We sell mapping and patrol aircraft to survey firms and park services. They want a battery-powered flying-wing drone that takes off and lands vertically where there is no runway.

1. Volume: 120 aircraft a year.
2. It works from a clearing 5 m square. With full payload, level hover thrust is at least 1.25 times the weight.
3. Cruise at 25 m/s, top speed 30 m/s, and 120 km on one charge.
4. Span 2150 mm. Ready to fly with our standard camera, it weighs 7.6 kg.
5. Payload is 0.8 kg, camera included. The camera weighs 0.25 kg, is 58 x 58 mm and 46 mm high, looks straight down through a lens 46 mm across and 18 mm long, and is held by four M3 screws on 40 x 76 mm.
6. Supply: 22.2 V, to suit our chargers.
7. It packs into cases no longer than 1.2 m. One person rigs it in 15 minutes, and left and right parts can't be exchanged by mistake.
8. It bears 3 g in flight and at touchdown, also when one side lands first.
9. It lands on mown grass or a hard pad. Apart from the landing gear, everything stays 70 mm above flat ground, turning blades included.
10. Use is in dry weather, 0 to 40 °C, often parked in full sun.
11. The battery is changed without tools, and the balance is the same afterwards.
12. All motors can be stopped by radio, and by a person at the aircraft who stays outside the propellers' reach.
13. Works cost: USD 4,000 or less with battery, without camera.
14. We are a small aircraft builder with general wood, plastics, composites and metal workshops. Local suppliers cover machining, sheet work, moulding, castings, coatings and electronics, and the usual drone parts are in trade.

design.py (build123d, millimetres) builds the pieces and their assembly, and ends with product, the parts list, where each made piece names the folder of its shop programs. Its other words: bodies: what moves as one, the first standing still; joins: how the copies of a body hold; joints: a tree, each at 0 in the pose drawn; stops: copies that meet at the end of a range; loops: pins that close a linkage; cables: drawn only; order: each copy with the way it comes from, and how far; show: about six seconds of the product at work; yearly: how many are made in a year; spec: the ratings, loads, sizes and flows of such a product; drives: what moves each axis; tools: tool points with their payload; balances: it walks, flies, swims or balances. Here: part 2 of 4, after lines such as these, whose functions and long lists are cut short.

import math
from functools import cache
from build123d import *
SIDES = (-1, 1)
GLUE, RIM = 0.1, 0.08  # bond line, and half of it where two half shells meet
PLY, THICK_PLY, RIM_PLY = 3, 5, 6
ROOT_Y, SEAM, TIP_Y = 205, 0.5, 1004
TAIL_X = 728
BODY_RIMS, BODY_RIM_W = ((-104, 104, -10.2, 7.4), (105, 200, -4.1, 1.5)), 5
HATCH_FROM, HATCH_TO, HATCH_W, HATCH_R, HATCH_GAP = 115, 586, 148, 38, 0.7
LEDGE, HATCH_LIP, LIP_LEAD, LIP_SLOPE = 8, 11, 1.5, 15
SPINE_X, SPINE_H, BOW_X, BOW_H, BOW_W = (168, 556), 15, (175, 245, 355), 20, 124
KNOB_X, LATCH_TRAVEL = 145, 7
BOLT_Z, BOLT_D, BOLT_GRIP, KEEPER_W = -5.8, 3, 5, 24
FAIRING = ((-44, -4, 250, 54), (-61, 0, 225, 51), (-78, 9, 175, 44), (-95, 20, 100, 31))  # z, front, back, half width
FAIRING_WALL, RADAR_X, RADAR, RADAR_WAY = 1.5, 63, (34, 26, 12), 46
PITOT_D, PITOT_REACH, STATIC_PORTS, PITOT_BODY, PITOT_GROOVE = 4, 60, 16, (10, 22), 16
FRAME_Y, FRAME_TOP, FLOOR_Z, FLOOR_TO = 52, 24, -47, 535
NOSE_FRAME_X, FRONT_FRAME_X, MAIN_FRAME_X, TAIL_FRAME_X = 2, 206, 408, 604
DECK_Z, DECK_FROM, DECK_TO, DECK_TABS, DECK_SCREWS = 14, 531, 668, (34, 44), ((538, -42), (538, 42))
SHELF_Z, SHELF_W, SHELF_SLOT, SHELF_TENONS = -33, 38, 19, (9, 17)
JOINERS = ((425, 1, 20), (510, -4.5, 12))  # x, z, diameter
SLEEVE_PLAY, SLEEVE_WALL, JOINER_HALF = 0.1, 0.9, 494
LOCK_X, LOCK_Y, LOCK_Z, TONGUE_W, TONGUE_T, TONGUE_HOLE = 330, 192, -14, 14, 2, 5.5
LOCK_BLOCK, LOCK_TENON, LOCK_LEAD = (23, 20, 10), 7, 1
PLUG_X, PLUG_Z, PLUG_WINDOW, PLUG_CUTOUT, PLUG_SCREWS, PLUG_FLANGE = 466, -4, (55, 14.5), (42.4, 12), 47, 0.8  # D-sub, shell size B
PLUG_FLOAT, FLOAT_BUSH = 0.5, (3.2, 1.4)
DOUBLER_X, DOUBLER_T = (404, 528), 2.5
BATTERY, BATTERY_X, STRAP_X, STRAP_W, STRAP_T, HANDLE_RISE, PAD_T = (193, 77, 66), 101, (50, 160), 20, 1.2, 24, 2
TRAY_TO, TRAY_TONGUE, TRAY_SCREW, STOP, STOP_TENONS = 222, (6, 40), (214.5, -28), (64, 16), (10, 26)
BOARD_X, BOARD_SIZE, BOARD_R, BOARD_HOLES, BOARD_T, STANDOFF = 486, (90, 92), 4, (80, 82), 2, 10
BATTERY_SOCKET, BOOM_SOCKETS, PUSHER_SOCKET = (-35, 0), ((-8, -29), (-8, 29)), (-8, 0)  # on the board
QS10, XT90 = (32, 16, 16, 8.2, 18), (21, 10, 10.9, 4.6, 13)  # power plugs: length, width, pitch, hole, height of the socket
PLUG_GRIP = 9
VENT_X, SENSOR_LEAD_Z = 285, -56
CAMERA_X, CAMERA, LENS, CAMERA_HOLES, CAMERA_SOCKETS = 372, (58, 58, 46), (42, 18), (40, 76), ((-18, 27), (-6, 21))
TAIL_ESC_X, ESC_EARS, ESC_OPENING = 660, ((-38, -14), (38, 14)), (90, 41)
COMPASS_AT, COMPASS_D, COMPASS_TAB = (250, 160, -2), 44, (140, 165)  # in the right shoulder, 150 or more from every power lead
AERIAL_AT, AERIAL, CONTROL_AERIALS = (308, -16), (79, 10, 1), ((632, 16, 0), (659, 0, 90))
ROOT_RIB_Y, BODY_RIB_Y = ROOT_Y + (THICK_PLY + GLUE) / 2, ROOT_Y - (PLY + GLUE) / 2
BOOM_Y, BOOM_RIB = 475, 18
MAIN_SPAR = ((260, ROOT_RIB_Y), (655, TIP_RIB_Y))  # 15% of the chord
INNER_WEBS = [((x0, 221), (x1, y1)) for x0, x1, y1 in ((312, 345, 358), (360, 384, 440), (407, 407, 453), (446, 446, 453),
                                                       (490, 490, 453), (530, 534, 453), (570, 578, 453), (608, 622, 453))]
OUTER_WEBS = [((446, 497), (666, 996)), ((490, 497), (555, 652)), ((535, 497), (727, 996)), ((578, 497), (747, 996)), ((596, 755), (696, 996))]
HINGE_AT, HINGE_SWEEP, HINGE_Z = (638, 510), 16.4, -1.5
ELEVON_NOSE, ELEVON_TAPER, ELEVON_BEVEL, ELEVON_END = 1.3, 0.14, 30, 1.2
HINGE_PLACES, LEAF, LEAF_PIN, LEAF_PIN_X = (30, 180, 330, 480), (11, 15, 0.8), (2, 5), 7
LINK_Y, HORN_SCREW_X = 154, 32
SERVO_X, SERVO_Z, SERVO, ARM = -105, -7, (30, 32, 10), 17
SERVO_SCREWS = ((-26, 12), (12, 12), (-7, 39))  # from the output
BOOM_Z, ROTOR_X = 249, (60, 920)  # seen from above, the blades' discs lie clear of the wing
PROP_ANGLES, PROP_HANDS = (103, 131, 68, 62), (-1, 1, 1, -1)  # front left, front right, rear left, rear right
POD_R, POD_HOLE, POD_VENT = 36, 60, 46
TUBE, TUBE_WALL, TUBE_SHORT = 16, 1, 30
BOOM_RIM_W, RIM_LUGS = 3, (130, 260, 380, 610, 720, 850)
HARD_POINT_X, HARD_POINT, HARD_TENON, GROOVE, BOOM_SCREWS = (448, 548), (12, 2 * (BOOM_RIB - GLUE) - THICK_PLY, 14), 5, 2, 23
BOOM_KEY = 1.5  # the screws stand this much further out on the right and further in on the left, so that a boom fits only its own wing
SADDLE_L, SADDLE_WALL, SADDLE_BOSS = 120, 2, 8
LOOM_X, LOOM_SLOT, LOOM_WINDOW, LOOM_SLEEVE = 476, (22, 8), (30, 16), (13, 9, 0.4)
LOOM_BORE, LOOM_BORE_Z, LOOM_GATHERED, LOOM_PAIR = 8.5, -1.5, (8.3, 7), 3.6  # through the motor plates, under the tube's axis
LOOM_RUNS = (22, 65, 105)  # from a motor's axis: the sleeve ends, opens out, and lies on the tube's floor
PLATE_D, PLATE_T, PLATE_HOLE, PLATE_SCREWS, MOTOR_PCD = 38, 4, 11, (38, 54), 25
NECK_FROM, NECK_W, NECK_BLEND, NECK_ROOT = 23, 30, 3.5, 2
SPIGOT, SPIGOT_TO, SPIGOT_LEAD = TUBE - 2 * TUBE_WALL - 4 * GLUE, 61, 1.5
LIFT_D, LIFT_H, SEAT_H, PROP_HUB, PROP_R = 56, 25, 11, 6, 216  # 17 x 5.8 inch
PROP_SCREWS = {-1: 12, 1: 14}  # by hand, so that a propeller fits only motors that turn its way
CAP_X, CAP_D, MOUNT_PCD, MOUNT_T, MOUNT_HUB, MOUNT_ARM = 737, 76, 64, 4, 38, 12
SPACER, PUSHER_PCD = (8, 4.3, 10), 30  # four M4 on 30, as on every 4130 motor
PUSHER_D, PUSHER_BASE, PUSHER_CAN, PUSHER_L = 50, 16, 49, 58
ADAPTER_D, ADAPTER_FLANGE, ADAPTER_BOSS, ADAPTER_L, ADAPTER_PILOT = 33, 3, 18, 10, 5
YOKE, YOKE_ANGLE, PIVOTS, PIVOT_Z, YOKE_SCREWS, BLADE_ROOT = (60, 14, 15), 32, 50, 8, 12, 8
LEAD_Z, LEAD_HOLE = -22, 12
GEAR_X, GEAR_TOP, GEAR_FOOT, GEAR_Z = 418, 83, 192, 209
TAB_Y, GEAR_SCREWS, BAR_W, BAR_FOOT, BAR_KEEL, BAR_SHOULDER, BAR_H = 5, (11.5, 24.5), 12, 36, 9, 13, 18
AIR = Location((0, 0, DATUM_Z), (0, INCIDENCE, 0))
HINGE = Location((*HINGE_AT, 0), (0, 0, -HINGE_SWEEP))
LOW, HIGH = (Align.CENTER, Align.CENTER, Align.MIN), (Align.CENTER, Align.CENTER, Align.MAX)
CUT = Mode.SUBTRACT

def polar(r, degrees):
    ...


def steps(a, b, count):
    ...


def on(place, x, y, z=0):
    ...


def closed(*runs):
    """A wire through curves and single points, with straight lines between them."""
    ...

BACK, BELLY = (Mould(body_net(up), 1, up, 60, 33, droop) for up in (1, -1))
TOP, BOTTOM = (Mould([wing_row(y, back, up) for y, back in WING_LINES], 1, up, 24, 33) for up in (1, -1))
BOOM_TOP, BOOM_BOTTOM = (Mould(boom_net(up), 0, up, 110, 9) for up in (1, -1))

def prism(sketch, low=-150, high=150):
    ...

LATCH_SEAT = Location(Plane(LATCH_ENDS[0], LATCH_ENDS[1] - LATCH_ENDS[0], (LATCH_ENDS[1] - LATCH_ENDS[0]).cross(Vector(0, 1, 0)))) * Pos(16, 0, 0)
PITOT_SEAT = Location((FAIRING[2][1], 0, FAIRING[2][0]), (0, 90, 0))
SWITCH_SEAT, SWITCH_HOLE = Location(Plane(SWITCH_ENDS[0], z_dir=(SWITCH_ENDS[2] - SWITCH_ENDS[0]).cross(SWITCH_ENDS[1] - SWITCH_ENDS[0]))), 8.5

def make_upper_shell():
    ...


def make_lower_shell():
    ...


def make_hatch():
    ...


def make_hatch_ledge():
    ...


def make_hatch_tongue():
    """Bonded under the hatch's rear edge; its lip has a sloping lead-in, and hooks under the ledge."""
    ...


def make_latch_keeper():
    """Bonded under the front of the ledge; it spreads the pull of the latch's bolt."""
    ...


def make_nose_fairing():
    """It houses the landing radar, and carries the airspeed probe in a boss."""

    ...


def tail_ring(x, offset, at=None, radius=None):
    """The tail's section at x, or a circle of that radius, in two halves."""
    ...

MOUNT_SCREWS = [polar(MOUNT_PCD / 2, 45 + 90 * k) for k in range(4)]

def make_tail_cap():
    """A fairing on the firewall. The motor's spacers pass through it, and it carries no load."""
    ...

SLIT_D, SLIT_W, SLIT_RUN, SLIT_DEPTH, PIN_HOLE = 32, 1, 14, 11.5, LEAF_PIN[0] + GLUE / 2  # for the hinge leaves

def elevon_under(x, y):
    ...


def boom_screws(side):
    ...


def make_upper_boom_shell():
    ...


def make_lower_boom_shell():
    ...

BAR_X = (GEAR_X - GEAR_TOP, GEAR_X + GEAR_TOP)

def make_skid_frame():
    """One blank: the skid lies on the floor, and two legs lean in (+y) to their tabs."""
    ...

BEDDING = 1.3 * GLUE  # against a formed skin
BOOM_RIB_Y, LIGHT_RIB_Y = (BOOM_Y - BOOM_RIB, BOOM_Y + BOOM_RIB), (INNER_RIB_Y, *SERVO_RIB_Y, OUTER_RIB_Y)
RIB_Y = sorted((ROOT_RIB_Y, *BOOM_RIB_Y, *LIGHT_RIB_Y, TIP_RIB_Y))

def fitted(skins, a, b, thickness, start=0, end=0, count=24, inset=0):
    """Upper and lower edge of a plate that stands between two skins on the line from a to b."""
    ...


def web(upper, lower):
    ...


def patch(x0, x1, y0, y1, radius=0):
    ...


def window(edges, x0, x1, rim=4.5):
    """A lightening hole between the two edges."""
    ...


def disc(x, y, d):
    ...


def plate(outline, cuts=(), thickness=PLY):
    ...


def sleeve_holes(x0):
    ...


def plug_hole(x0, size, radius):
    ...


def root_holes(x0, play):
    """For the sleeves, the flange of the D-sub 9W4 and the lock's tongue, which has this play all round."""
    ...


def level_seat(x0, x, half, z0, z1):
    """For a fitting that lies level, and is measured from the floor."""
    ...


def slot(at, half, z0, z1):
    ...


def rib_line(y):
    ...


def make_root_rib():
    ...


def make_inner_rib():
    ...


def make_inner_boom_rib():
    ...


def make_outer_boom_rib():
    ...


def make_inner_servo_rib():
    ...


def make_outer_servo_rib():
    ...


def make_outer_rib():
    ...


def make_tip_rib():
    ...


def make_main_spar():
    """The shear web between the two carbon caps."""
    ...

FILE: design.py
BODY_RIB = ((202, BODY_RIB_Y), (612, BODY_RIB_Y))
SIDE_FRAME = [(x, FRAME_Y) for x in (NOSE_FRAME_X + PLY / 2 + GLUE, TAIL_FRAME_X - PLY / 2 - GLUE)]
BAY = FRAME_Y - PLY / 2 - GLUE  # half the width between the side frames
SOCKET_Y, PLUG_Y = BODY_RIB_Y - PLY / 2 - GLUE, ROOT_RIB_Y + THICK_PLY / 2 + GLUE  # the doublers' faces toward the seam
STOP_X = BATTERY_X + (BATTERY[0] + PLY) / 2 + 0.5
ESC_SCREWS = [(TAIL_ESC_X + x, y) for x, y in ESC_EARS]


def make_body_rib():
    edges, x0 = fitted((BACK, BELLY), *BODY_RIB, PLY), BODY_RIB[0][0]
    mortise = slot(LOCK_X - x0, (LOCK_BLOCK[1] + GLUE) / 2, LOCK_Z + TONGUE_T, LOCK_Z + TONGUE_T + LOCK_TENON)
    return plate(web(*edges), [*root_holes(x0, 0.6), mortise, *[window(edges, a - x0, b - x0, 9) for a, b in ((280, 312), (352, 384))]])


def make_side_frame():
    x0, x1 = SIDE_FRAME[0][0], SIDE_FRAME[1][0]
    lower = fitted((BACK, BELLY), *SIDE_FRAME, PLY)[1]
    top = [Vector(x - x0, z) for x, z in ((x0, FRAME_TOP), (450, FRAME_TOP), (490, DECK_Z), (x1, DECK_Z))]
    seats = [level_seat(x0, x, BAR_W / 2 + 4 * GLUE, GEAR_Z, GEAR_Z + BAR_H + GLUE / 2) for x in BAR_X]
    notches = [patch(x - x0 - PLY / 2 - GLUE, x - x0 + PLY / 2 + GLUE, -99, FLOOR_Z) for x in (FRONT_FRAME_X, MAIN_FRAME_X)]
    windows = [patch(a - x0, b - x0, -32, z, 10) for a, b, z in ((24, 104, 12), (116, 194, 12), (218, 302, 12), (314, 396, 12), (448, 490, 2), (532, 586, 2))]
    return plate(Face(closed(*top, Edge.make_spline([Vector(p) for p in lower[::-1]]))), [*seats, *notches, *windows, *sleeve_holes(x0)])


def bulkhead(x, half):
    upper, lower = ([(r - half, z) for r, z in edge] for edge in fitted((BACK, BELLY), (x, -half), (x, half), PLY, count=40))
    return web(upper, lower)


def cradle():
    """The open middle of a bulkhead: the side frames and the floor drop into it, and it clears the hatch's ledge."""
    return [patch(-FRAME_Y - PLY / 2 - GLUE, FRAME_Y + PLY / 2 + GLUE, FLOOR_Z - GLUE / 2, 150), patch(-HATCH_W / 2 - LEDGE - 3, HATCH_W / 2 + LEDGE + 3, FRAME_TOP, 150, 8)]


def make_nose_frame():
    return plate(bulkhead(NOSE_FRAME_X, 70), [patch(-26, 26, -30, 30, 12), slot(0, TRAY_TONGUE[1] / 2 + 0.5, FLOOR_Z + PLY, FLOOR_Z + 2 * PLY + 0.3)])


def make_front_frame():
    mortise = patch(COMPASS_TAB[0] - GLUE, COMPASS_TAB[1] + GLUE, COMPASS_AT[2] - GLUE, COMPASS_AT[2] + PLY + GLUE)
    return plate(bulkhead(FRONT_FRAME_X, 180), [*cradle(), mortise, disc(0, SENSOR_LEAD_Z, 8), *[patch(s * 66, s * 118, -24, 14, 9) for s in SIDES]])


def make_main_frame():
    return plate(bulkhead(MAIN_FRAME_X, SOCKET_Y - DOUBLER_T - GLUE), [*cradle(), *[patch(s * a, s * b, z, 12, 7) for s in SIDES for a, b, z in ((66, 116, -24), (126, 188, -10))]])


def make_tail_frame():
    slots = [patch(s * (DECK_TABS[0] - 0.5), s * (DECK_TABS[1] + 0.5), DECK_Z - 0.3, DECK_Z + PLY + 0.3) for s in SIDES]
    return plate(bulkhead(TAIL_FRAME_X, 64), [patch(-28, 28, SHELF_Z - GLUE / 2, 43, 6), patch(-12, 12, SHELF_Z - 11, 0, 2), *slots])


def make_hatch_spine():
    """Bonded under the hatch's crown, between the latch and the tongue."""
    upper = fitted((BACK, BELLY), *[(x, 0) for x in SPINE_X], PLY)[0]
    laps = [Pos(0, BACK.height(x, 0)) * slot(x - SPINE_X[0], PLY / 2 + GLUE, -SPINE_H / 2, SPINE_H / 2) for x in BOW_X]
    return plate(web(upper, [(x, z - SPINE_H) for x, z in upper]), laps)


def hatch_bow(x):
    """Bonded across the hatch inside the ledge's opening, and halved over the spine. Heights count from the crown."""
    upper = fitted((BACK, BELLY), (x, -BOW_W / 2), (x, BOW_W / 2), PLY)[0]
    arch = Edge.make_spline([Vector(r - BOW_W / 2, z - BACK.height(x, 0)) for r, z in upper])
    return plate(Face(closed(arch, Vector(BOW_W / 2, -BOW_H), Vector(-BOW_W / 2, -BOW_H))), [slot(0, PLY / 2 + GLUE, -BOW_H, -SPINE_H / 2)])


def make_front_hatch_bow():
    """The hatch has the same arch at both front places."""
    return hatch_bow(BOW_X[0])


def make_rear_hatch_bow():
    return hatch_bow(BOW_X[2])


def make_firewall():
    """Both shells lap on its edge. Seen from behind, with its rear face on z = 0."""
    ring = tail_ring(TAIL_X, -BEDDING)
    with BuildPart() as wall:
        with BuildSketch():
            add(Plane.YZ.offset(TAIL_X).to_local_coords(Face(ring)))
            with Locations(*MOUNT_SCREWS):
                Circle(2.75, mode=CUT)
            with PolarLocations(-LEAD_Z, 4):
                Circle(LEAD_HOLE / 2, mode=CUT)
            for side in SIDES:
                add(patch(side * (SHELF_TENONS[0] - GLUE), side * (SHELF_TENONS[1] + GLUE), SHELF_Z - GLUE, SHELF_Z + 0.7 * RIM_PLY), mode=CUT)
        extrude(amount=RIM_PLY, dir=(0, 0, -1))
    return wall.part


def make_floor():
    windows = [patch(a, b, -w, w, 4) for a, b, w in ((34, 92, 41), (112, 184, 41), (230, 320, 34), (456, 516, 28))]  # the first two clear the straps
    holes = [disc(CAMERA_X, 0, LENS[0] + 0.6), *[disc(x, y, 4.4) for x, y in (*CAMERA_SCREWS, TRAY_SCREW)], *[disc(x, y, 3.4) for x, y in BOARD_SCREWS]]
    return plate(patch(SIDE_FRAME[0][0], FLOOR_TO, -BAY, BAY), [*windows, *holes])


def make_battery_tray():
    """The pack is strapped to it on the bench. Its tongue enters the nose frame and one thumb screw holds it, always in the same place."""
    front, (long, wide) = SIDE_FRAME[0][0], TRAY_TONGUE
    tongue = Face(Wire.make_polygon([(front + x, way * y) for way in (1, -1) for x, y in ((1, wide / 2), (-PLY, wide / 2), (-long, wide / 2 - 3))[::way]]))
    slots = [patch(x - STRAP_W / 2 - 1, x + STRAP_W / 2 + 1, s * (BATTERY[1] / 2 - 0.6), s * (BATTERY[1] / 2 + 2.6), 1) for x in STRAP_X for s in SIDES]
    mortises = [slot(STOP_X, (PLY + GLUE) / 2, *sorted(s * y for y in STOP_TENONS)) for s in SIDES]
    return plate([patch(front, TRAY_TO, 0.5 - BAY, BAY - 0.5, 8), tongue], [*slots, *mortises, patch(72, 138, -26, 26, 8), disc(*TRAY_SCREW, 3.5)])


def make_battery_stop():
    return plate([patch(-STOP[0] / 2, STOP[0] / 2, 0, STOP[1]), *[patch(s * STOP_TENONS[0], s * STOP_TENONS[1], 2 * GLUE - PLY, 1) for s in SIDES]])


def make_compass_shelf():
    (x, y, _), back = COMPASS_AT, FRONT_FRAME_X + PLY / 2 + GLUE
    return plate([patch(back, x + COMPASS_D / 2 + 2, y - COMPASS_D / 2 - 2, SOCKET_Y), patch(back - PLY - 1, back + 1, *COMPASS_TAB)], [disc(x, y, 20)])


def make_deck():
    """Two tabs and two screws hold it, so that it comes out with the avionics on it."""
    with BuildSketch() as deck:
        add(patch(DECK_FROM, SIDE_FRAME[1][0] - 0.5, -FRAME_Y - PLY / 2, FRAME_Y + PLY / 2, 2))
        add(patch(DECK_FROM + 20, DECK_TO, -24, 24, 6))
        for side in SIDES:
            add(patch(TAIL_FRAME_X - 10, TAIL_FRAME_X + PLY, side * DECK_TABS[0], side * DECK_TABS[1], 2))
    return plate(deck.sketch, [patch(604, 612, -8, 8, 3), *[disc(x, y, 3.6) for x, y in DECK_SCREWS]])


def make_deck_rail():
    return plate(patch(DECK_FROM, DECK_FROM + 16, -BAY, BAY), [disc(x, y, 4.4) for x, y in DECK_SCREWS])


def make_tail_shelf():
    back = TAIL_X - RIM_PLY - GLUE
    tenons = [patch(back - 1, TAIL_X - 2 * GLUE, s * SHELF_TENONS[0], s * SHELF_TENONS[1]) for s in SIDES]
    return plate([patch(TAIL_FRAME_X - 6, back, -SHELF_W / 2, SHELF_W / 2), *tenons],
                 [patch(TAIL_FRAME_X + 2, back - 8, -SHELF_SLOT / 2, SHELF_SLOT / 2, 3), *[disc(x, y, 4.4) for x, y in ESC_SCREWS]])


def make_battery_pad():
    return plate(patch(-BATTERY[0] / 2 + 4, BATTERY[0] / 2 - 4, -34, 34, 6), (), PAD_T)


def seam_rim(moulds, place, stations, width):
    """Outer and inner edge of a rim on that place. It stands half in each shell, and brings their edges flush."""
    def touch(mould, v):
        low, high = 0, 0.5
        for _ in range(16):
            u = (low + high) / 2
            p = on(place.inverse(), *mould.point(v, u, -BEDDING))
            low, high = (u, high) if mould.up * p.Z < RIM_PLY / 2 else (low, u)
        return Vector(p.X, p.Y)

    outer = [max((touch(mould, v) for mould in moulds), key=lambda p: p.X if moulds[0].along else -p.Y) for v in stations]
    ways = [(b - a).normalized() for a, b in zip(outer[:1] + outer, outer[1:] + outer[-1:])]
    return outer, [p + Vector(way.Y, -way.X) * width for p, way in zip(outer, ways)]


RIM_PLACES = [Location((0, 0, z), (0, -slope, 0)) for *_, z, slope in BODY_RIMS]


def body_rim(k):
    ends = [BACK.find(0, y)[0] for y in BODY_RIMS[k][:2]]
    return plate(web(*seam_rim((BACK, BELLY), RIM_PLACES[k], steps(*ends, 40), BODY_RIM_W)), (), RIM_PLY)


def make_nose_rim():
    return body_rim(0)


def make_cheek_rim():
    return body_rim(1)


def make_boom_rim():
    """Its lugs stand against the tube, and so centre the pods on the motors."""
    def ring(edge):
        edge = [Vector(ROTOR_X[0], edge[0].Y), *edge[2:-2], Vector(ROTOR_X[1], edge[-1].Y)]
        other = [Vector(p.X, -p.Y) for p in edge[::-1]]
        pod = lambda p: Edge.make_three_point_arc(p, (p.X + p.Y, 0), (p.X, -p.Y))
        return Face(closed(Edge.make_spline(edge), pod(edge[-1]), Edge.make_spline(other), pod(other[-1])))

    outer, inner = map(ring, seam_rim((BOOM_TOP, BOOM_BOTTOM), Pos(), BOOM_TOP.places, BOOM_RIM_W))
    with BuildSketch() as opening:
        add(inner)
        for x in RIM_LUGS:
            for side in SIDES:
                add(patch(x - 5, x + 5, side * (TUBE / 2 + GLUE), side * POD_R), mode=CUT)
    return plate(outer, [opening.sketch], RIM_PLY)


# ---------------------------------------------------------------- metal fittings

BOARD_SCREWS = [(BOARD_X + i * BOARD_HOLES[0] / 2, j * BOARD_HOLES[1] / 2) for i in (-1, 1) for j in (-1, 1)]
CAMERA_SCREWS = [(CAMERA_X + i * CAMERA_HOLES[0] / 2, j * CAMERA_HOLES[1] / 2) for i in (-1, 1) for j in (-1, 1)]
TUBE_L = ROTOR_X[1] - ROTOR_X[0] - 2 * TUBE_SHORT
PLATE_SCREW_X = [x + way * run for x, way in zip(ROTOR_X, (1, -1)) for run in PLATE_SCREWS]
SPIGOT_BORE_Z = LOOM_BORE_Z + TUBE_WALL - TUBE / 2
MOTOR_SCREWS = [polar(MOTOR_PCD / 2, 45 + 90 * k) for k in range(4)]
PUSHER_SCREWS = [polar(PUSHER_PCD / 2, 45 + 90 * k) for k in range(4)]
PILOT_L, SHAFT_BORE = 2.5, (6, 5)
SINK_D, PUSHER_SINK_D = 6.8, 9  # for ISO 10642 M3 and M4
HARD_POINT_W = 2 * (BOOM_RIB - GLUE) + THICK_PLY
SADDLE_X, SADDLE_Z = sum(HARD_POINT_X) / 2, (-TUBE / 2 - SADDLE_WALL, TUBE / 2 - GROOVE)
BAR_L, BAR_THREAD = 2 * FRAME_Y + PLY, 12
YOKE_SLOT, YOKE_WEB, YOKE_SINK = BLADE_ROOT + 0.6, PIVOT_Z - BLADE_ROOT / 2 - 0.1, 4
YOKE_THROAT = PIVOTS / 2 - BLADE_ROOT / 2 - 0.1


def make_boom_tube():
    """Where it is bent most it has no hole but the socket's, which lies inside the saddle."""
    with BuildPart() as tube:
        with BuildSketch(Plane.YZ.offset(ROTOR_X[0] + TUBE_SHORT)):
            RectangleRounded(TUBE, TUBE, TUBE_WALL)
            Rectangle(TUBE - 2 * TUBE_WALL, TUBE - 2 * TUBE_WALL, mode=CUT)
        extrude(amount=TUBE_L)
        with BuildSketch():
            with Locations(*[(x, 0) for x in PLATE_SCREW_X]):
                Circle(1.7)
            with Locations((LOOM_X, 0)):
                SlotOverall(*LOOM_SLOT)
        extrude(amount=TUBE, mode=CUT)
    return tube.part


def saddle_outline(side):
    half = TUBE / 2 + GLUE + SADDLE_WALL
    with BuildSketch() as outline:
        with Locations((SADDLE_X, 0)):
            Rectangle(SADDLE_L, 2 * half)
        with Locations(*boom_screws(side)):
            Circle(SADDLE_BOSS / 2)
        fillet(outline.vertices().filter_by(lambda v: abs(abs(v.Y) - half) < 0.01 and abs(v.X - SADDLE_X) < SADDLE_L / 2 - 1), 3.5)
    return outline.sketch


def boom_saddle(side):
    """A channel that is bonded round the tube; the four screws pass beside the tube, through its bosses."""
    with BuildPart() as saddle:
        add(prism(saddle_outline(side), *SADDLE_Z))
        with Locations((SADDLE_X, 0, 0)):
            Box(2 * SADDLE_L, TUBE + 2 * GLUE, TUBE + 2 * GLUE, mode=CUT)
        with Locations(*boom_screws(side)):
            Cylinder(2.25, 40, mode=CUT)
    return saddle.part


def make_left_boom_saddle():
    return boom_saddle(-1)


def make_right_boom_saddle():
    return boom_saddle(1)


def motor_plate_outline():
    with BuildSketch() as outline:
        Circle(PLATE_D / 2)
        Rectangle(TUBE_SHORT - NECK_BLEND, NECK_W, align=(Align.MIN, Align.CENTER))
        Rectangle(SPIGOT_TO, SPIGOT, align=(Align.MIN, Align.CENTER))
        fillet(outline.vertices().filter_by(lambda v: 0 < v.X < TUBE_SHORT), NECK_BLEND)
        fillet(outline.vertices().group_by(Axis.X)[-1], SPIGOT_LEAD)
    return outline.sketch


def make_motor_plate():
    """The motor stands on z = 0, over its controller. The spigot is bonded to all four walls of the boom tube, and the loom runs through it."""
    with BuildPart() as mount:
        add(prism(motor_plate_outline(), -SPIGOT, 0))
        with BuildSketch(Plane.XZ):
            add(patch(-PLATE_D, NECK_FROM, -2 * SPIGOT, -PLATE_T, NECK_ROOT))
        extrude(amount=PLATE_D, both=True, mode=CUT)
        with BuildSketch(Plane.YZ):
            with Locations((0, SPIGOT_BORE_Z)):
                Circle(LOOM_BORE / 2)
        extrude(amount=SPIGOT_TO, mode=CUT)
        with BuildSketch():
            Circle(PLATE_HOLE / 2)
            with Locations(*[(x, 0) for x in PLATE_SCREWS]):
                Circle(1.5)
        extrude(amount=SPIGOT_BORE_Z, mode=CUT)
        with Locations(*[Location((x, y, -PLATE_T), (180, 0, 0)) for x, y in MOTOR_SCREWS]):
            CounterSinkHole(1.7, SINK_D / 2 + 0.1, counter_sink_angle=90)
    return mount.part


def make_hard_point():
    """Tenoned through both boom ribs. Its groove pilots the tube, whose top is z = 0, and the saddle is screwed up against its lips."""
    length, foot, high = HARD_POINT
    with BuildPart() as block:
        with BuildSketch(Plane.YZ):
            add(patch(-HARD_POINT_W / 2, HARD_POINT_W / 2, high - HARD_TENON, high))
            add(patch(-foot / 2, foot / 2, -GROOVE, high))
            add(patch(-TUBE / 2 - GLUE, TUBE / 2 + GLUE, -GROOVE, GLUE), mode=CUT)
        extrude(amount=length / 2, both=True)
        with Locations(*[(BOOM_KEY, way * BOOM_SCREWS / 2) for way in (-1, 1)]):
            Cylinder(2, 40, mode=CUT)
    return block.part


def make_root_doubler():
    """Bonded behind a root rib or a body rib. It carries the wing's twist from sleeve to sleeve, and the D-sub is screwed to it."""
    x0 = DOUBLER_X[0]
    edges = fitted((TOP, BOTTOM), *[(x, PLUG_Y + DOUBLER_T / 2) for x in DOUBLER_X], DOUBLER_T, count=8)
    screws = [disc(PLUG_X - x0 + way * PLUG_SCREWS / 2, PLUG_Z, 2.5) for way in (-1, 1)]
    return plate(web(*edges), [*sleeve_holes(x0), plug_hole(x0, PLUG_CUTOUT, 2.5), *screws], DOUBLER_T)


def make_gear_bar():
    """Lies in the side frames' notches; the legs' tabs are screwed to its two feet at z = 0."""
    with BuildPart() as bar:
        with BuildSketch(Plane.YZ):
            add(patch(-BAR_L / 2, BAR_L / 2, BAR_SHOULDER, BAR_H))
            add(patch(-TAB_Y, TAB_Y, BAR_KEEL, BAR_H))
            for side in SIDES:
                add(patch(side * TAB_Y, side * BAR_FOOT, 0, BAR_H))
        extrude(amount=BAR_W / 2, both=True)
        with Locations(*[(0, side * y) for side in SIDES for y in GEAR_SCREWS]):
            Cylinder(2, BAR_THREAD, align=LOW, mode=CUT)
            Cylinder(1.65, 40, mode=CUT)
    return bar.part


def make_lock_tongue():
    """Drawn about its screw. The head bears on the inside of the wing's root rib, in an elastic bond that lets it find the block."""
    shoulder = PLUG_Y - LOCK_Y
    return plate([patch(-TONGUE_W / 2, TONGUE_W / 2, -8, shoulder + 4, 3), patch(-15, 15, shoulder, shoulder + 9, 2)], [disc(0, 0, TONGUE_HOLE)], TONGUE_T)


def make_lock_block():
    """Drawn about its screw. Its tenon lies in the body rib, up to the shoulder, and the wing's tongue slides under it."""
    length, wide, high = LOCK_BLOCK
    with BuildPart() as block:
        with Locations((0, ROOT_Y - GLUE - LOCK_Y - length / 2)):
            Box(wide, length, high, align=LOW)
        chamfer(block.edges().group_by(Axis.Z)[0].sort_by(Axis.Y)[-1], LOCK_LEAD)
        with Locations((0, SOCKET_Y - LOCK_Y + length / 2, LOCK_TENON)):
            Box(wide, length, high, align=LOW, mode=CUT)
        Cylinder(2, 40, mode=CUT)
    return block.part


def make_cross_mount():
    with BuildPart() as cross:
        with BuildSketch() as outline:
            Circle(MOUNT_HUB / 2)
            for angle in (45, 135):
                SlotCenterToCenter(MOUNT_PCD, MOUNT_ARM, rotation=angle)
            fillet(outline.vertices().filter_by(lambda v: math.hypot(v.X, v.Y) < MOUNT_HUB / 2 + 1), 2)
            Circle(6, mode=CUT)
            with Locations(*MOUNT_SCREWS):
                Circle(2.25, mode=CUT)
        extrude(amount=MOUNT_T)
        with Locations(*[Location((x, y, 0), (180, 0, 0)) for x, y in PUSHER_SCREWS]):
            CounterSinkHole(2.25, PUSHER_SINK_D / 2 + 0.1, counter_sink_angle=90)
    return cross.part


def make_propeller_adapter():
    with BuildPart() as adapter:
        Cylinder(ADAPTER_D / 2, ADAPTER_FLANGE, align=LOW)
        Cylinder(ADAPTER_BOSS / 2, ADAPTER_L, align=LOW)
        Cylinder(ADAPTER_PILOT / 2 - 0.02, ADAPTER_L + PILOT_L, align=LOW)  # centres the yoke
        chamfer(adapter.edges().group_by(Axis.Z)[-1], 0.4)
        Cylinder(SHAFT_BORE[0] / 2, SHAFT_BORE[1], align=LOW, mode=CUT)  # on the motor's 6 mm shaft
        with Locations(*MOTOR_SCREWS):
            Cylinder(1.7, 20, mode=CUT)
        with GridLocations(YOKE_SCREWS, 0, 2, 1):
            Cylinder(1.5, 40, mode=CUT)
    return adapter.part


def make_yoke():
    """A fork at each end takes a folding blade with a root 8 wide on a 3 mm pivot."""
    length, wide, high = YOKE
    with BuildPart() as yoke:
        with BuildSketch(Plane.XZ):
            add(patch(-length / 2, length / 2, 0, high, 3))
        extrude(amount=wide / 2, both=True)
        with BuildSketch(Plane.XY.offset(YOKE_WEB)):
            for way in (-1, 1):
                add(patch(way * YOKE_THROAT, way * length, -YOKE_SLOT / 2, YOKE_SLOT / 2))
            with GridLocations(2 * YOKE_THROAT + 2, YOKE_SLOT - 2, 2, 2):  # corner reliefs
                Circle(1.5)
        extrude(amount=high, mode=CUT)
        with Locations(*[(way * PIVOTS / 2, 0, PIVOT_Z) for way in (-1, 1)]):
            Cylinder(1.55, 20, rotation=(90, 0, 0), mode=CUT)
        with Locations(Rot(180, 0, 0)):
            CounterSinkHole(ADAPTER_PILOT / 2, ADAPTER_PILOT / 2 + 0.3, counter_sink_angle=90)
        with Locations(*[(way * YOKE_SCREWS / 2, 0, high) for way in (-1, 1)]):
            CounterBoreHole(1.7, 3, YOKE_SINK)
    return yoke.part


def make_propeller_plate():
    """Its two pairs of holes lie crosswise; a quarter turn suits it to the other hub."""
    pairs = [disc(*at, 3.3) for way in (-1, 1) for at in ((way * PROP_SCREWS[-1] / 2, 0), (0, way * PROP_SCREWS[1] / 2))]
    return plate(disc(0, 0, 22), [disc(0, 0, 4.2), *pairs], 2)


HORN_SEAT = Location((HORN_SCREW_X, LINK_Y, elevon_under(HORN_SCREW_X, LINK_Y)), (0, -math.degrees(math.atan(ELEVON_TAPER)), 0)) * Rot(180, 0, 0) * Pos(0, 0, 0.02)
HORN_EYE, HORN_EYE_D = on(HORN_SEAT.inverse(), 0, LINK_Y, HINGE_Z - ARM), 2.1


def make_horn():
    """Its foot (z = 0) lies on the elevon's underside, about the screw."""
    with BuildPart() as horn:
        add(prism(patch(-26, 6, -5, 5, 2), 0, 1.6))
        with BuildSketch(Plane.XZ):
            Polygon((-26, 0), (-2, 0), (-2, 3), (HORN_EYE.X + 0.6, HORN_EYE.Z + 3), (HORN_EYE.X - 2.2, HORN_EYE.Z - 2), align=None)
            with Locations((HORN_EYE.X, HORN_EYE.Z)):
                Circle(3.2)
                Circle(HORN_EYE_D / 2, mode=CUT)
        extrude(amount=1, both=True)
        Cylinder(3, 8, align=LOW)
        with Locations(HORN_SEAT.inverse() * Pos(HORN_SCREW_X, LINK_Y)):
            Cylinder(0.85, 40, mode=CUT)
    return horn.part


def make_horn_plate():
    return plate(patch(-4.5, 4.5, -4.5, 4.5, 1), [disc(0, 0, 2.4)], 1)


SOCKETS = [(BATTERY_SOCKET, QS10, 90), *[(at, XT90, 90 if at[1] >= 0 else -90) for at in (*BOOM_SOCKETS, PUSHER_SOCKET)]]


def make_power_board():
    with BuildPart() as board:
        with BuildSketch():
            RectangleRounded(*BOARD_SIZE, BOARD_R)
            with GridLocations(*BOARD_HOLES, 2, 2):
                Circle(1.6, mode=CUT)
            for (x, y), (_, _, pitch, hole, _), _ in SOCKETS:
                with Locations((x, y - pitch / 2), (x, y + pitch / 2)):
                    Circle(hole / 2, mode=CUT)
        extrude(amount=BOARD_T)
    return board.part

# ---------------------------------------------------------------- bought units

def tube(outer, inner, z0, z1):
    with BuildPart() as ring:
        with BuildSketch(Plane.XY.offset(z0)):
            Circle(outer / 2)
            if inner:
                Circle(inner / 2, mode=CUT)
        extrude(amount=z1 - z0)
    return ring.part


def pin(outer, inner, z0, z1):
    with BuildPart() as rod:
        add(tube(outer, inner, z0, z1))
        chamfer(rod.edges().filter_by(GeomType.CIRCLE).filter_by(lambda e: e.radius > outer / 2 - 0.01), 0.6)
    return rod.part


def case(length, wide, high, radius=2):
    with BuildPart() as box:
        with BuildSketch():
            RectangleRounded(length, wide, radius)
        extrude(amount=high)
        chamfer(box.edges().group_by(Axis.Z)[-1], radius / 3)
    return box.part


def stator(d, bore, z0, z1, teeth):
    with BuildPart() as coils:
        add(tube(d, bore, z0 + 2.5, z1 - 2.5))
        add(tube(d - 3, bore + 8, z0, z1))
        with PolarLocations(d * 0.42, teeth):
            Box(d * 0.28, 1.4, 3 * z1, mode=CUT)
    return coils.part


def make_lift_motor_base():
    with BuildPart() as base:
        with BuildSketch():
            Circle(23)
            with PolarLocations(24, 4):
                Circle(7, mode=CUT)
            with Locations(*MOTOR_SCREWS):
                Circle(1.5, mode=CUT)
            Circle(5, mode=CUT)
        extrude(amount=4.5)
        add(tube(15, 10, 0, LIFT_H - 5))
    return base.part


def make_lift_motor_stator():
    return stator(50, 15, 5, LIFT_H - 5, 24)


def make_lift_motor_bearing():
    return tube(10, 4.04, 0, 4)


def make_lift_motor_magnets():
    return tube(LIFT_D + 1, 50.6, 7, LIFT_H - 5)


def make_lift_motor_bell():
    with BuildPart() as bell:
        add(tube(LIFT_D, 50.6, LIFT_H - 5, LIFT_H - 3))
        add(tube(LIFT_D, 0, LIFT_H - 3, LIFT_H))
        chamfer(bell.edges().group_by(Axis.Z)[-1], 1.8)
        with BuildSketch() as windows:
            Circle(21.5)
            Circle(11.5, mode=CUT)
            with PolarLocations(16, 5):
                Rectangle(16, 5.5, mode=CUT)
            fillet(windows.vertices(), 1.5)
        extrude(amount=LIFT_H, mode=CUT)
        add(tube(4, 0, 0.5, LIFT_H + SEAT_H + PROP_HUB - 1))  # shaft; it centres the propeller
    return bell.part


def lift_motor_seat(hand):
    with BuildPart() as seat:
        add(tube(26, 4, LIFT_H, LIFT_H + 3))
        add(tube(PROP_SCREWS[hand] + 7, 4, LIFT_H, LIFT_H + SEAT_H))
        with GridLocations(PROP_SCREWS[hand], 0, 2, 1):
            Cylinder(1.5, 100, mode=CUT)
    return seat.part


def make_pusher_motor_base():
    with BuildPart() as base:
        add(tube(PUSHER_D, 13, 0, 6))
        add(tube(PUSHER_D, PUSHER_D - 5, 0, PUSHER_BASE))
        chamfer(base.edges().group_by(Axis.Z)[0].sort_by(SortBy.LENGTH)[-1], 2)
        add(tube(18, 13, 0, PUSHER_CAN - 2))
        with Locations((0, 0, 10)):
            with PolarLocations(PUSHER_D / 2, 22):
                Box(8, 3.8, 7, mode=CUT)
        with Locations(*PUSHER_SCREWS):
            Cylinder(2, 14, mode=CUT)
    return base.part


def make_pusher_motor_stator():
    return stator(41, 18, PUSHER_BASE + 2, PUSHER_CAN - 2, 12)


def make_pusher_motor_bearing():
    return tube(13, 6.04, 0, 5)


def make_pusher_motor_can():
    return tube(PUSHER_D, 41.8, PUSHER_BASE + 0.6, PUSHER_CAN)


def make_pusher_motor_bell():
    with BuildPart() as bell:
        add(tube(PUSHER_D, 0, PUSHER_CAN, PUSHER_L))
        chamfer(bell.edges().group_by(Axis.Z)[-1], 3)
        with Locations((0, 0, PUSHER_L)):
            with PolarLocations(22.5, 8):
                Cylinder(4.5, 13, mode=CUT)
        with Locations(*MOTOR_SCREWS):
            Cylinder(1.5, 200, mode=CUT)
        add(tube(5.98, 0, 0.5, PUSHER_L + 4))
    return bell.part


def make_servo_case():
    """Lies flat; its output points to -y."""
    wide, long, thick = SERVO
    with BuildPart() as servo:
        with BuildSketch():
            add(patch(8 - wide, 8, 3.5, 3.5 + long, 2))
            for x, y in SERVO_SCREWS:
                add(patch(x - 4.5, x + 4.5, y - 4.5, y + 3.5, 2))
                add(disc(x, y, 2.4), mode=CUT)
        extrude(amount=thick / 2, both=True)
        Cylinder(2.53, 16, rotation=(90, 0, 0), mode=CUT)
    return servo.part


def make_servo_arm():
    with BuildPart() as arm:
        with BuildSketch(Plane.XZ):
            Circle(4)
            Polygon((-3.8, 0), (-3, -ARM), (3, -ARM), (3.8, 0), align=None)
            with Locations((0, -ARM)):
                Circle(3.1)
                Circle(1.05, mode=CUT)
        extrude(amount=1, both=True)
        with BuildSketch(Plane.XZ):
            Circle(2.5)
        extrude(amount=-7.9)
    return arm.part


CLEVIS_THREAD, CLEVIS_W = (11, 19), 5


def make_clevis():
    """Its M2 bolt lies on y; the threaded barrel points to +x."""
    with BuildPart() as clevis:
        with BuildSketch(Plane.XZ):
            SlotCenterPoint((CLEVIS_THREAD[0] / 2, 0), (0, 0), 5)
            Circle(1.05, mode=CUT)
        extrude(amount=CLEVIS_W / 2, both=True)
        with BuildSketch(Plane.YZ.offset(CLEVIS_THREAD[0] - 2)):
            Circle(2.45)
        extrude(amount=10)
        with BuildSketch(Plane.YZ.offset(CLEVIS_THREAD[0] - 3)):
            Circle(1.5)
        extrude(amount=12, mode=CUT)
        Box(2 * CLEVIS_THREAD[0] - 4, 2.3, 10, mode=CUT)
    return clevis.part


def hinge_leaf(way, knuckles):
    long, wide, thick = LEAF
    with BuildPart() as leaf:
        add(prism(patch(way * 1.3, way * long, -wide / 2, wide / 2), -thick / 2, thick / 2))
        for y0, y1 in knuckles:
            add(prism(patch(0, way * 2, y0, y1), -thick / 2, thick / 2))
            with BuildSketch(Plane.XZ.offset(-y0)):
                Circle(1.15)
            extrude(amount=y0 - y1)
        Cylinder(0.5 + 0.03 * (way > 0), wide, rotation=(90, 0, 0), mode=CUT if way > 0 else Mode.ADD)
        with Locations((way * LEAF_PIN_X, 0)):
            Cylinder(PIN_HOLE / 2, 2 * thick, mode=CUT)
    return leaf.part


def make_fixed_hinge_leaf():
    return hinge_leaf(-1, ((-7.5, -3.1), (3.1, 7.5)))


def make_moving_hinge_leaf():
    return hinge_leaf(1, ((-3, 3),))


def make_latch_case():
    """Hangs under the hatch (z = 0) with its spring inside; the knob stands at x = 0."""
    with BuildPart() as latch:
        add(prism(patch(-16, 22, -4, 4, 1), BOLT_Z - 3, 0))
        with BuildSketch(Plane.YZ.offset(-16)):
            with Locations((0, BOLT_Z)):
                Circle(BOLT_D / 2 + 0.05)
        extrude(amount=20 + LATCH_TRAVEL, mode=CUT)
        with BuildSketch():
            with Locations((LATCH_TRAVEL / 2, 0)):
                SlotCenterToCenter(LATCH_TRAVEL, 2.1)
        extrude(amount=BOLT_Z, mode=CUT)
    return latch.part


def make_latch_bolt():
    with BuildPart() as bolt:
        with BuildSketch(Plane.YZ.offset(3)):
            with Locations((0, BOLT_Z)):
                Circle(BOLT_D / 2)
        extrude(amount=HATCH_FROM + LEDGE - KNOB_X - 3 - BOLT_GRIP)
        chamfer(bolt.edges().group_by(Axis.X)[0], 0.8)
        add(tube(2, 0, BOLT_Z, 7))
        add(tube(3, 0, 4, 8))
    return bolt.part


def root_plug(male):
    """D-sub 9W4, shell size B: four power and five signal contacts. The flange's front is z = 0."""
    with BuildPart() as plug:
        with BuildSketch():
            RectangleRounded(53, 12.5, 1)
            with GridLocations(PLUG_SCREWS, 0, 2, 1):
                Circle(1.5 if male else FLOAT_BUSH[0] / 2 + PLUG_FLOAT, mode=CUT)
        extrude(amount=-PLUG_FLANGE)
        add(prism(patch(-20.5, 20.5, -5.3, 5.3, 2), -6, 0))
        add(prism(patch(-20, 20, -4.6, 4.6, 2.4) if male else patch(-19.2, 19.2, -3.9, 3.9, 2), 0, 5.9))
        if male:
            add(prism(patch(-19.3, 19.3, -4, 4, 2), 0, 6), mode=CUT)
    return plug.part


def make_root_socket():
    return root_plug(False)


def make_root_plug():
    return root_plug(True)


def make_float_bush():
    """The screw clamps the bush, and the socket floats under its collar, so that only the joiners carry the wing."""
    d, long = FLOAT_BUSH
    with BuildPart() as bush:
        add(tube(d, 2.6, 0, long))
        add(tube(5.4, 2.6, PLUG_FLANGE + GLUE, long))
    return bush.part


def keyed(long, wide):
    with BuildSketch() as section:
        Rectangle(long, wide)
        chamfer(section.vertices().group_by(Axis.X)[-1], wide / 3.5)
    return section.sketch


def power_socket(size, cups=3.5):
    long, wide, pitch, hole, high = size
    with BuildPart() as socket:
        add(prism(keyed(long, wide), 0, high))
        add(prism(keyed(long - 1.8, wide - 1.8), 5, high), mode=CUT)
        with GridLocations(pitch, 0, 2, 1):
            Cylinder(hole / 2 - GLUE, cups, align=HIGH)
    return socket.part


def power_plug(size):
    long, wide, *_, high = size
    with BuildPart() as plug:
        add(prism(keyed(long - 1.9, wide - 1.9), 5.1, high))
        add(prism(keyed(long, wide), high, high + PLUG_GRIP))
    return plug.part


def make_battery_socket():
    return power_socket(QS10)


def make_battery_plug():
    return power_plug(QS10)


def make_outlet_socket():
    return power_socket(XT90)


def make_outlet_plug():
    return power_plug(XT90)


def make_boom_socket():
    """Its flange lies on the boom tube, whose top is z = 0. A collar lines the slot, and only the solder cups reach further in."""
    with BuildPart() as socket:
        add(power_socket(XT90, 12))
        with BuildSketch():
            RectangleRounded(LOOM_WINDOW[0] - 2, LOOM_WINDOW[1] - 2, 4)
        extrude(amount=1.5)
        with BuildSketch():
            SlotOverall(LOOM_SLOT[0] - 2 * GLUE, LOOM_SLOT[1] - 2 * GLUE)
        extrude(amount=-3)
    return socket.part


def make_boom_plug():
    return power_plug(XT90)


def make_loom_sleeve():
    """Lies on the tube's floor, a little flattened, and is gathered through both motor plates; it is slit for the socket."""
    wide, high, wall = LOOM_SLEEVE
    gathered, lying = (LOOM_BORE_Z - LOOM_Z, *LOOM_GATHERED), (0, wide, high)
    stations = sorted((x + way * run, *section) for x, way in zip(ROTOR_X, (1, -1)) for run, section in zip(LOOM_RUNS, (gathered, gathered, lying)))
    with BuildPart() as sleeving:
        for less, mode in ((0, Mode.ADD), (2 * wall, CUT)):
            for x, z, width, height in stations:
                with BuildSketch(Plane.YZ.offset(x)):
                    with Locations((0, z)):
                        SlotOverall(width - less, height - less)
            loft(ruled=True, mode=mode)
        with BuildSketch():
            with Locations((LOOM_X, 0)):
                SlotOverall(*LOOM_SLOT)
        extrude(amount=high, mode=CUT)
    return sleeving.part


def make_battery():
    with BuildPart() as pack:
        Box(*BATTERY, align=LOW)
        fillet(pack.edges().filter_by(Axis.X), 3)
    return pack.part


def make_battery_strap():
    """Round the pack and through the tray, whose top is z = 0."""
    half, top = BATTERY[1] / 2, PAD_T + BATTERY[2]
    with BuildPart() as strap:
        with BuildSketch(Plane.YZ):
            add(patch(-half - STRAP_T, half + STRAP_T, -PLY - STRAP_T, top + STRAP_T, 1.6))
            add(patch(-half, half, -PLY, top, 0.4), mode=CUT)
        extrude(amount=STRAP_W / 2, both=True)
    return strap.part


def make_battery_handle():
    """Sewn to the tops of both straps (z = 0); the tray is drawn back and lifted by it."""
    (front, back), end = STRAP_X, STRAP_W / 2
    line = [(front - end, 0), (front + end, 0), (front + 2.5 * end, HANDLE_RISE), (back - 2.5 * end, HANDLE_RISE), (back - end, 0), (back + end, 0)]
    shifts = (0, -0.55, -0.55, 0.55, 0.55, 0)
    with BuildPart() as handle:
        with BuildSketch(Plane.XZ) as section:
            Polygon(*line, *[(x + shift * STRAP_T, z + STRAP_T) for (x, z), shift in zip(line, shifts)][::-1], align=None)
            fillet(section.vertices().filter_by(lambda v: v.Y > HANDLE_RISE / 2), 25)
        extrude(amount=STRAP_W / 2, both=True)
    return handle.part


def make_camera():
    """Looks down through the floor and the belly."""
    with BuildPart() as camera:
        add(case(*CAMERA, 5))
        add(tube(LENS[0], 0, -LENS[1], 0))
        add(tube(LENS[0] - 6, 0, -LENS[1], 2 - LENS[1]), mode=CUT)
        add(case(CAMERA_HOLES[0] + 12, CAMERA_HOLES[1] + 12, 2, 1.5))
        with GridLocations(*CAMERA_HOLES, 2, 2):
            Cylinder(1.7, 10, mode=CUT)
        with Locations(*[(CAMERA[0] / 2, y, z) for y, z in CAMERA_SOCKETS]):  # keyed JST-GH sockets: supply; trigger, exposure pulse and data
            Box(8, 10, 4, mode=CUT)
    return camera.part


def make_landing_radar():
    return case(*RADAR, 4)


def controller(long, wide, high, fins):
    with BuildPart() as esc:
        Box(long, wide, high, align=LOW)
        with GridLocations(0, 3, 1, int(wide / 3) - 1):
            Box(long, 1.5, fins, align=LOW, mode=CUT)
    return esc.part


LIFT_ESC, TAIL_ESC, AUTOPILOT, RADIO, RECEIVER = (40, 21, 9), (68, 31, 17), (54, 39, 18), (52, 24, 10), (32, 18, 7)


def make_lift_controller():
    return controller(*LIFT_ESC, 2)


def make_pusher_controller():
    """Hangs by two ears under the tail shelf (z = 0), with its fins in the air under the belly."""
    with BuildPart() as esc:
        with Locations((0, 0, -TAIL_ESC[2])):
            add(controller(*TAIL_ESC, 6))
        with BuildSketch():
            with Locations(*[(x - math.copysign(3, x), y) for x, y in ESC_EARS]):
                SlotOverall(14, 8)
            with Locations(*ESC_EARS):
                Circle(1.7, mode=CUT)
        extrude(amount=-2)
    return esc.part


def make_autopilot():
    with BuildPart() as pilot:
        add(case(*AUTOPILOT, 3))
        with Locations((0, 0, AUTOPILOT[2])):  # keyed JST-GH sockets
            with GridLocations(14, 26, 3, 2):
                Box(10, 4, 8, mode=CUT)
    return pilot.part


def make_damping_pad():
    return plate(patch(-AUTOPILOT[0] / 2, AUTOPILOT[0] / 2, -AUTOPILOT[1] / 2, AUTOPILOT[1] / 2, 3), [patch(-15, 15, -9, 9, 4)], PAD_T)


def make_satellite_receiver():
    with BuildPart() as puck:
        Cylinder(COMPASS_D / 2, 13, align=LOW)
        fillet(puck.edges().group_by(Axis.Z)[-1], 4)
    return puck.part


def make_telemetry_radio():
    return case(*RADIO)


def make_control_receiver():
    return case(*RECEIVER)


def make_telemetry_aerial():
    return case(*AERIAL, 1)


def make_control_aerial():
    return case(35, 8, 1, 1)


def make_arming_switch():
    with BuildPart() as switch:
        add(tube(12, 0, 0.4, 9))
        add(tube(8, 0, -3, 1))
    return switch.part


def tee_nut(d, barrel, flange, board):
    with BuildPart() as nut:
        add(tube(flange, d, -0.8, 0))
        add(tube(barrel, d, 0, board - 0.2))
    return nut.part


def make_tee_nut():
    return tee_nut(3, 4.2, 12, PLY)


def make_firewall_nut():
    return tee_nut(4, 5.3, 14, RIM_PLY)


def make_airspeed_probe():
    """A pitot-static tube with the sensor in its foot, which lies in the fairing from z = 0 on; a screw's tip stands in its groove."""
    d, long = PITOT_BODY
    with BuildPart() as probe:
        add(tube(PITOT_D, 0, -PITOT_REACH, 0))
        fillet(probe.edges().group_by(Axis.Z)[0], 1.1)
        add(pin(d, 0, 0, long))
        add(tube(2 * d, d - 2, PITOT_GROOVE - 0.8, PITOT_GROOVE + 0.8), mode=CUT)
        add(tube(1.5, 0, -PITOT_REACH, 0), mode=CUT)
        with Locations((0, 0, STATIC_PORTS - PITOT_REACH)):  # they open into the jacket round the pitot line, which isn't drawn
            with PolarLocations(PITOT_D / 2, 4, 45):
                Cylinder(0.4, 1.4, rotation=(0, 90, 0), mode=CUT)
    return probe.part


def make_main_joiner():
    return pin(JOINERS[0][2], JOINERS[0][2] - 3, -JOINER_HALF, JOINER_HALF)


def make_rear_joiner():
    return pin(JOINERS[1][2], JOINERS[1][2] - 2, -JOINER_HALF, JOINER_HALF)


BODY_SLEEVE, WING_SLEEVE = (-ROOT_Y + GLUE, ROOT_Y - GLUE), (ROOT_Y + GLUE, BOOM_RIB_Y[1] + THICK_PLY / 2)


def sleeve(joiner, ends):
    """A wing's sleeve is capped, and keeps the joiner in the middle."""
    bore = JOINERS[joiner][2] + 2 * SLEEVE_PLAY
    with BuildPart() as guide:
        add(tube(bore + 2 * SLEEVE_WALL, bore, *ends))
        if ends == WING_SLEEVE:
            add(tube(bore, 0, ends[1] - 1, ends[1]))
    return guide.part


# ---------------------------------------------------------------- standard fasteners

def screw(d, length, head, socket=0.0, top=0.0):
    """head: the half outline (r, z) above the bearing face."""
    with BuildPart() as part:
        with BuildSketch(Plane.XZ):
            Polygon((0, -length), (0.38 * d, -length), (d / 2, 0.12 * d - length), *head, (0, head[-1][1]), align=None)
        revolve(axis=Axis.Z)
        with BuildSketch(Plane.XY.offset(top)):
            RegularPolygon(socket / 2, 6, major_radius=False)
        extrude(amount=-0.35 * d, mode=CUT)
    return part.part


def cap_screw(length, d=3):
    head, socket = {2: (1.9, 1.5), 3: (2.75, 2.5)}[d]
    return screw(d, length, ((d / 2, 0), (head, 0), (head, 0.9 * d), (head - d / 12, d)), socket, d)


def button_screw(d, length):
    return screw(d, length, [(d * r, d * z) for r, z in ((0.5, 0), (0.95, 0), (0.95, 0.08), (0.86, 0.22), (0.64, 0.42), (0.4, 0.55))], {2.5: 1.5, 3: 2, 4: 2.5}[d], 0.55 * d)


def sunk_screw(d, length):
    return screw(d, length, ((d / 2, -0.62 * d), (1.12 * d, 0)), {3: 2, 4: 2.5}[d])


def make_thumb_screw():
    with BuildPart() as part:
        add(tube(3, 0, -8, 0))
        add(tube(6, 0, 0, 5))
        add(tube(12, 0, 5, 7.5))
        with PolarLocations(6, 34):
            Box(0.6, 0.6, 20, rotation=(0, 0, 45), mode=CUT)
    return part.part


def tapping_screw(d, length):
    with BuildPart() as part:
        with BuildSketch(Plane.XZ):
            Polygon((0, -length), (0.1 * d, -length), (d / 2, 0.8 * d - length), (d / 2, 0), (0.95 * d, 0), (0.95 * d, 0.48 * d), (0.63 * d, 0.83 * d), (0, 0.83 * d), align=None)
        revolve(axis=Axis.Z)
        with Locations(*[Location((0, 0, 0.83 * d), (0, 0, angle)) for angle in (0, 90)]):
            Box(d, 0.2 * d, 0.9 * d, mode=CUT)
    return part.part


def make_standoff():
    with BuildPart() as standoff:
        Cylinder(3.245, STANDOFF, align=LOW)
        chamfer(standoff.edges().filter_by(GeomType.CIRCLE), 0.44)
        with BuildSketch():
            RegularPolygon(2.75, 6, major_radius=False, rotation=30)
        extrude(amount=STANDOFF, mode=Mode.INTERSECT)
        Cylinder(1.5, STANDOFF, align=LOW, mode=CUT)
    return standoff.part


def hexagon(high, collar=0, d=3):
    flats = {2: 4, 3: 5.5}[d]
    with BuildPart() as nut:
        with BuildSketch():
            RegularPolygon(flats / 2, 6, major_radius=False)
        extrude(amount=high)
        if collar:
            Cylinder(flats / 2 - 0.25, collar, align=LOW)
        Cylinder(d / 2, 40, mode=CUT)
    return nut.part


# ---------------------------------------------------------------- places

DOWN, HALF_TURN = Rot(180, 0, 0), Rot(0, 0, 180)


def twin(side, place):
    """That place of the right side, on either side; on the left the piece's own y is reversed."""
    flip = lambda v: (v.X, side * v.Y, v.Z)
    return AIR * Location(Plane(flip(place.position), flip(place.x_axis.direction), flip(place.z_axis.direction)))


def both(place, turned=Pos()):
    """On both sides; the left copy is turned, so that it stands as the right one's mirror image."""
    return [twin(-1, place) * turned, twin(1, place)]


def standing(a, b):
    way = (Vector(b) - Vector(a)).normalized()
    return Location(Plane(Vector(a), way, way.cross(Vector(0, 0, 1))))


def under_crown(x):
    return AIR * Pos(0, 0, BACK.height(x, 0)) * standing((x, 0), (x, 1))


def lying(x, y, z):
    return AIR * Pos(x, y, z + PLY / 2)


def across(x, z):
    return Location(Plane((x, 0, z), (1, 0, 0), (0, 1, 0)))


FLOOR_TOP, TRAY_TOP, DECK_TOP = FLOOR_Z + PLY, FLOOR_Z + 2 * PLY, DECK_Z + PLY
BOARD = AIR * Pos(BOARD_X, 0, FLOOR_TOP + STANDOFF)
SOCKET_PLACES = [BOARD * Location((x, y, BOARD_T), (0, 0, angle)) for (x, y), _, angle in SOCKETS]
LATCH, PITOT, SWITCH = AIR * LATCH_SEAT, AIR * PITOT_SEAT, AIR * SWITCH_SEAT
RADAR_Z = FAIRING[-1][0] + FAIRING_WALL
FIREWALL = AIR * Location(Plane.YZ.offset(TAIL_X))
MOUNT = FIREWALL * Pos(0, 0, SPACER[2])
PUSHER = MOUNT * Pos(0, 0, MOUNT_T)
SPINNER = PUSHER * Rot(0, 0, YOKE_ANGLE)
ADAPTER = SPINNER * Pos(0, 0, PUSHER_L)
HUB = ADAPTER * Pos(0, 0, ADAPTER_L)
FORKS = [HUB * Rot(0, 0, angle) * Pos(PIVOTS / 2, 0, PIVOT_Z) for angle in (0, 180)]
BOOMS = [Pos(0, side * BOOM_Y, BOOM_Z) for side in SIDES]
SEATS = [boom * Location((x, 0, TUBE / 2 - TUBE_WALL), (0, 0, angle)) for x, angle in zip(ROTOR_X, (0, 180)) for boom in BOOMS]
ROTORS = [Location(seat.position, (0, 0, angle)) for seat, angle in zip(SEATS, PROP_ANGLES)]
PROPS = [rotor * Pos(0, 0, LIFT_H + SEAT_H) for rotor in ROTORS]
SERVO_PLACE = HINGE * Pos(SERVO_X, LINK_Y, SERVO_Z)
ROD_RUN = Vector(-SERVO_X, 0, HINGE_Z - SERVO_Z)
ROD_L = 80
LINK = SERVO_PLACE * Location(Plane((0, 0, -ARM), ROD_RUN, ROD_RUN.cross(Vector(0, 1, 0))))
LINK_ENDS = [LINK, LINK * Pos(ROD_RUN.length, 0, 0) * HALF_TURN]
LEAVES = [place for side in SIDES for y in HINGE_PLACES for place in [twin(side, HINGE * Pos(0, y, HINGE_Z))]]
BOLT_HEADS, BOLT_NUTS = ([twin(side, end * Rot(angle, 0, 0) * Pos(0, 0, CLEVIS_W / 2)) for side in SIDES for end in LINK_ENDS] for angle in (90, -90))
BOOM_PLUGS = [boom * Pos(LOOM_X, 0, TUBE / 2) for boom in BOOMS]
LOOM_Z = TUBE_WALL - TUBE / 2 + LOOM_SLEEVE[1] / 2 + GLUE / 2
HARD_POINTS = [boom * Location((x, 0, TUBE / 2), (0, 0, 90 - 90 * out * side)) for boom, side in zip(BOOMS, SIDES) for x, out in zip(HARD_POINT_X, (-1, 1))]
SOCKET_SEATS, PLUG_SEATS = (both(across(PLUG_X, PLUG_Z) * Pos(0, 0, y) * turn) for y, turn in ((SOCKET_Y, Pos()), (PLUG_Y, DOWN)))
SOCKET_EARS, PLUG_EARS = ([seat * Pos(way * PLUG_SCREWS / 2, 0) for seat in seats for way in (-1, 1)] for seats in (SOCKET_SEATS, PLUG_SEATS))
DOUBLERS = [place for y in (SOCKET_Y - DOUBLER_T / 2, PLUG_Y + DOUBLER_T / 2) for place in both(standing(*[(x, y) for x in DOUBLER_X]), DOWN)]
TEE_NUTS = [*[AIR * Pos(x, y, FLOOR_Z) for x, y in (*CAMERA_SCREWS, TRAY_SCREW)], *[AIR * Pos(x, y, DECK_Z - PLY) for x, y in DECK_SCREWS],
            *[AIR * Pos(x, y, SHELF_Z + PLY) * DOWN for x, y in ESC_SCREWS]]

if __name__ == "__main__":
    side_frame, body_rib, gear_bar, skid_frame = make_side_frame(), make_body_rib(), make_gear_bar(), make_skid_frame()
    root_rib, inner_rib, inner_boom_rib, outer_boom_rib = make_root_rib(), make_inner_rib(), make_inner_boom_rib(), make_outer_boom_rib()
    inner_servo_rib, outer_servo_rib, outer_rib, tip_rib = make_inner_servo_rib(), make_outer_servo_rib(), make_outer_rib(), make_tip_rib()
    main_spar = make_main_spar()
    upper_boom_shell, lower_boom_shell = make_upper_boom_shell(), make_lower_boom_shell()
    ribs = [both(standing(*rib_line(y)), DOWN) for y in RIB_Y]
    spars = both(standing(*MAIN_SPAR), DOWN)
    inner_webs, outer_webs = ([both(standing(*line), DOWN) for line in lines] for lines in (INNER_WEBS, OUTER_WEBS))
    copies = lambda piece, places: [place * piece for place in places]
    assembly = Compound(children=[
        AIR * make_lower_shell(),  # Lower shell-1
        AIR * make_upper_shell(),  # Upper shell-1
        AIR * make_hatch_ledge(),  # Hatch ledge-1
        AIR * make_hatch(),  # Hatch-1
        AIR * make_hatch_tongue(),  # Hatch tongue-1
        AIR * standing(*[(x, 0) for x in SPINE_X]) * make_hatch_spine(),  # Hatch spine-1
        under_crown(BOW_X[0]) * make_front_hatch_bow(),  # Front hatch bow-1
        under_crown(BOW_X[1]) * make_front_hatch_bow(),  # Front hatch bow-2
        under_crown(BOW_X[2]) * make_rear_hatch_bow(),  # Rear hatch bow-1
        LATCH * make_latch_case(),  # Latch case-1
        LATCH * make_latch_bolt(),  # Latch bolt-1
        LATCH * make_latch_keeper(),  # Latch keeper-1
        AIR * make_nose_fairing(),  # Nose fairing-1
        AIR * Pos(RADAR_X, 0, RADAR_Z) * make_landing_radar(),  # Landing radar-1
        AIR * make_tail_cap(),  # Tail cap-1
        FIREWALL * make_firewall(),  # Firewall-1
        AIR * RIM_PLACES[0] * make_nose_rim(),  # Nose rim-1
        *copies(make_cheek_rim(), both(RIM_PLACES[1], DOWN)),  # Cheek rim
        *copies(side_frame, both(standing(*SIDE_FRAME), DOWN)),  # Side frame
        *copies(body_rib, both(standing(*BODY_RIB), DOWN)),  # Body rib
        AIR * standing((NOSE_FRAME_X, 0), (NOSE_FRAME_X, 1)) * make_nose_frame(),  # Nose frame-1
        AIR * standing((FRONT_FRAME_X, 0), (FRONT_FRAME_X, 1)) * make_front_frame(),  # Front frame-1
        AIR * standing((MAIN_FRAME_X, 0), (MAIN_FRAME_X, 1)) * make_main_frame(),  # Main frame-1
        AIR * standing((TAIL_FRAME_X, 0), (TAIL_FRAME_X, 1)) * make_tail_frame(),  # Tail frame-1
        lying(0, 0, FLOOR_Z) * make_floor(),  # Floor-1
        lying(0, 0, DECK_Z) * make_deck(),  # Deck-1
        lying(0, 0, DECK_Z - PLY) * make_deck_rail(),  # Deck rail-1
        *copies(button_screw(3, 8), [AIR * Pos(x, y, DECK_TOP) for x, y in DECK_SCREWS]),  # Deck screw
        lying(0, 0, SHELF_Z) * make_tail_shelf(),  # Tail shelf-1
        AIR * across(*JOINERS[0][:2]) * sleeve(0, BODY_SLEEVE),  # Main body sleeve-1
        AIR * across(*JOINERS[1][:2]) * sleeve(1, BODY_SLEEVE),  # Rear body sleeve-1
        AIR * across(*JOINERS[0][:2]) * make_main_joiner(),  # Main joiner-1
        AIR * across(*JOINERS[1][:2]) * make_rear_joiner(),  # Rear joiner-1
        *copies(make_lock_block(), both(Pos(LOCK_X, LOCK_Y, LOCK_Z + TONGUE_T), HALF_TURN)),  # Lock block
        *copies(button_screw(4, 10), both(Pos(LOCK_X, LOCK_Y, LOCK_Z) * DOWN)),  # Lock screw
        *copies(make_root_doubler(), DOUBLERS),  # Root doubler
        *copies(make_root_socket(), [seat * Pos(0, 0, PLUG_FLANGE) for seat in SOCKET_SEATS]),  # Root socket
        *copies(make_float_bush(), SOCKET_EARS),  # Float bush
        *copies(button_screw(2.5, 4), [ear * Pos(0, 0, FLOAT_BUSH[1]) for ear in SOCKET_EARS]),  # Socket screw
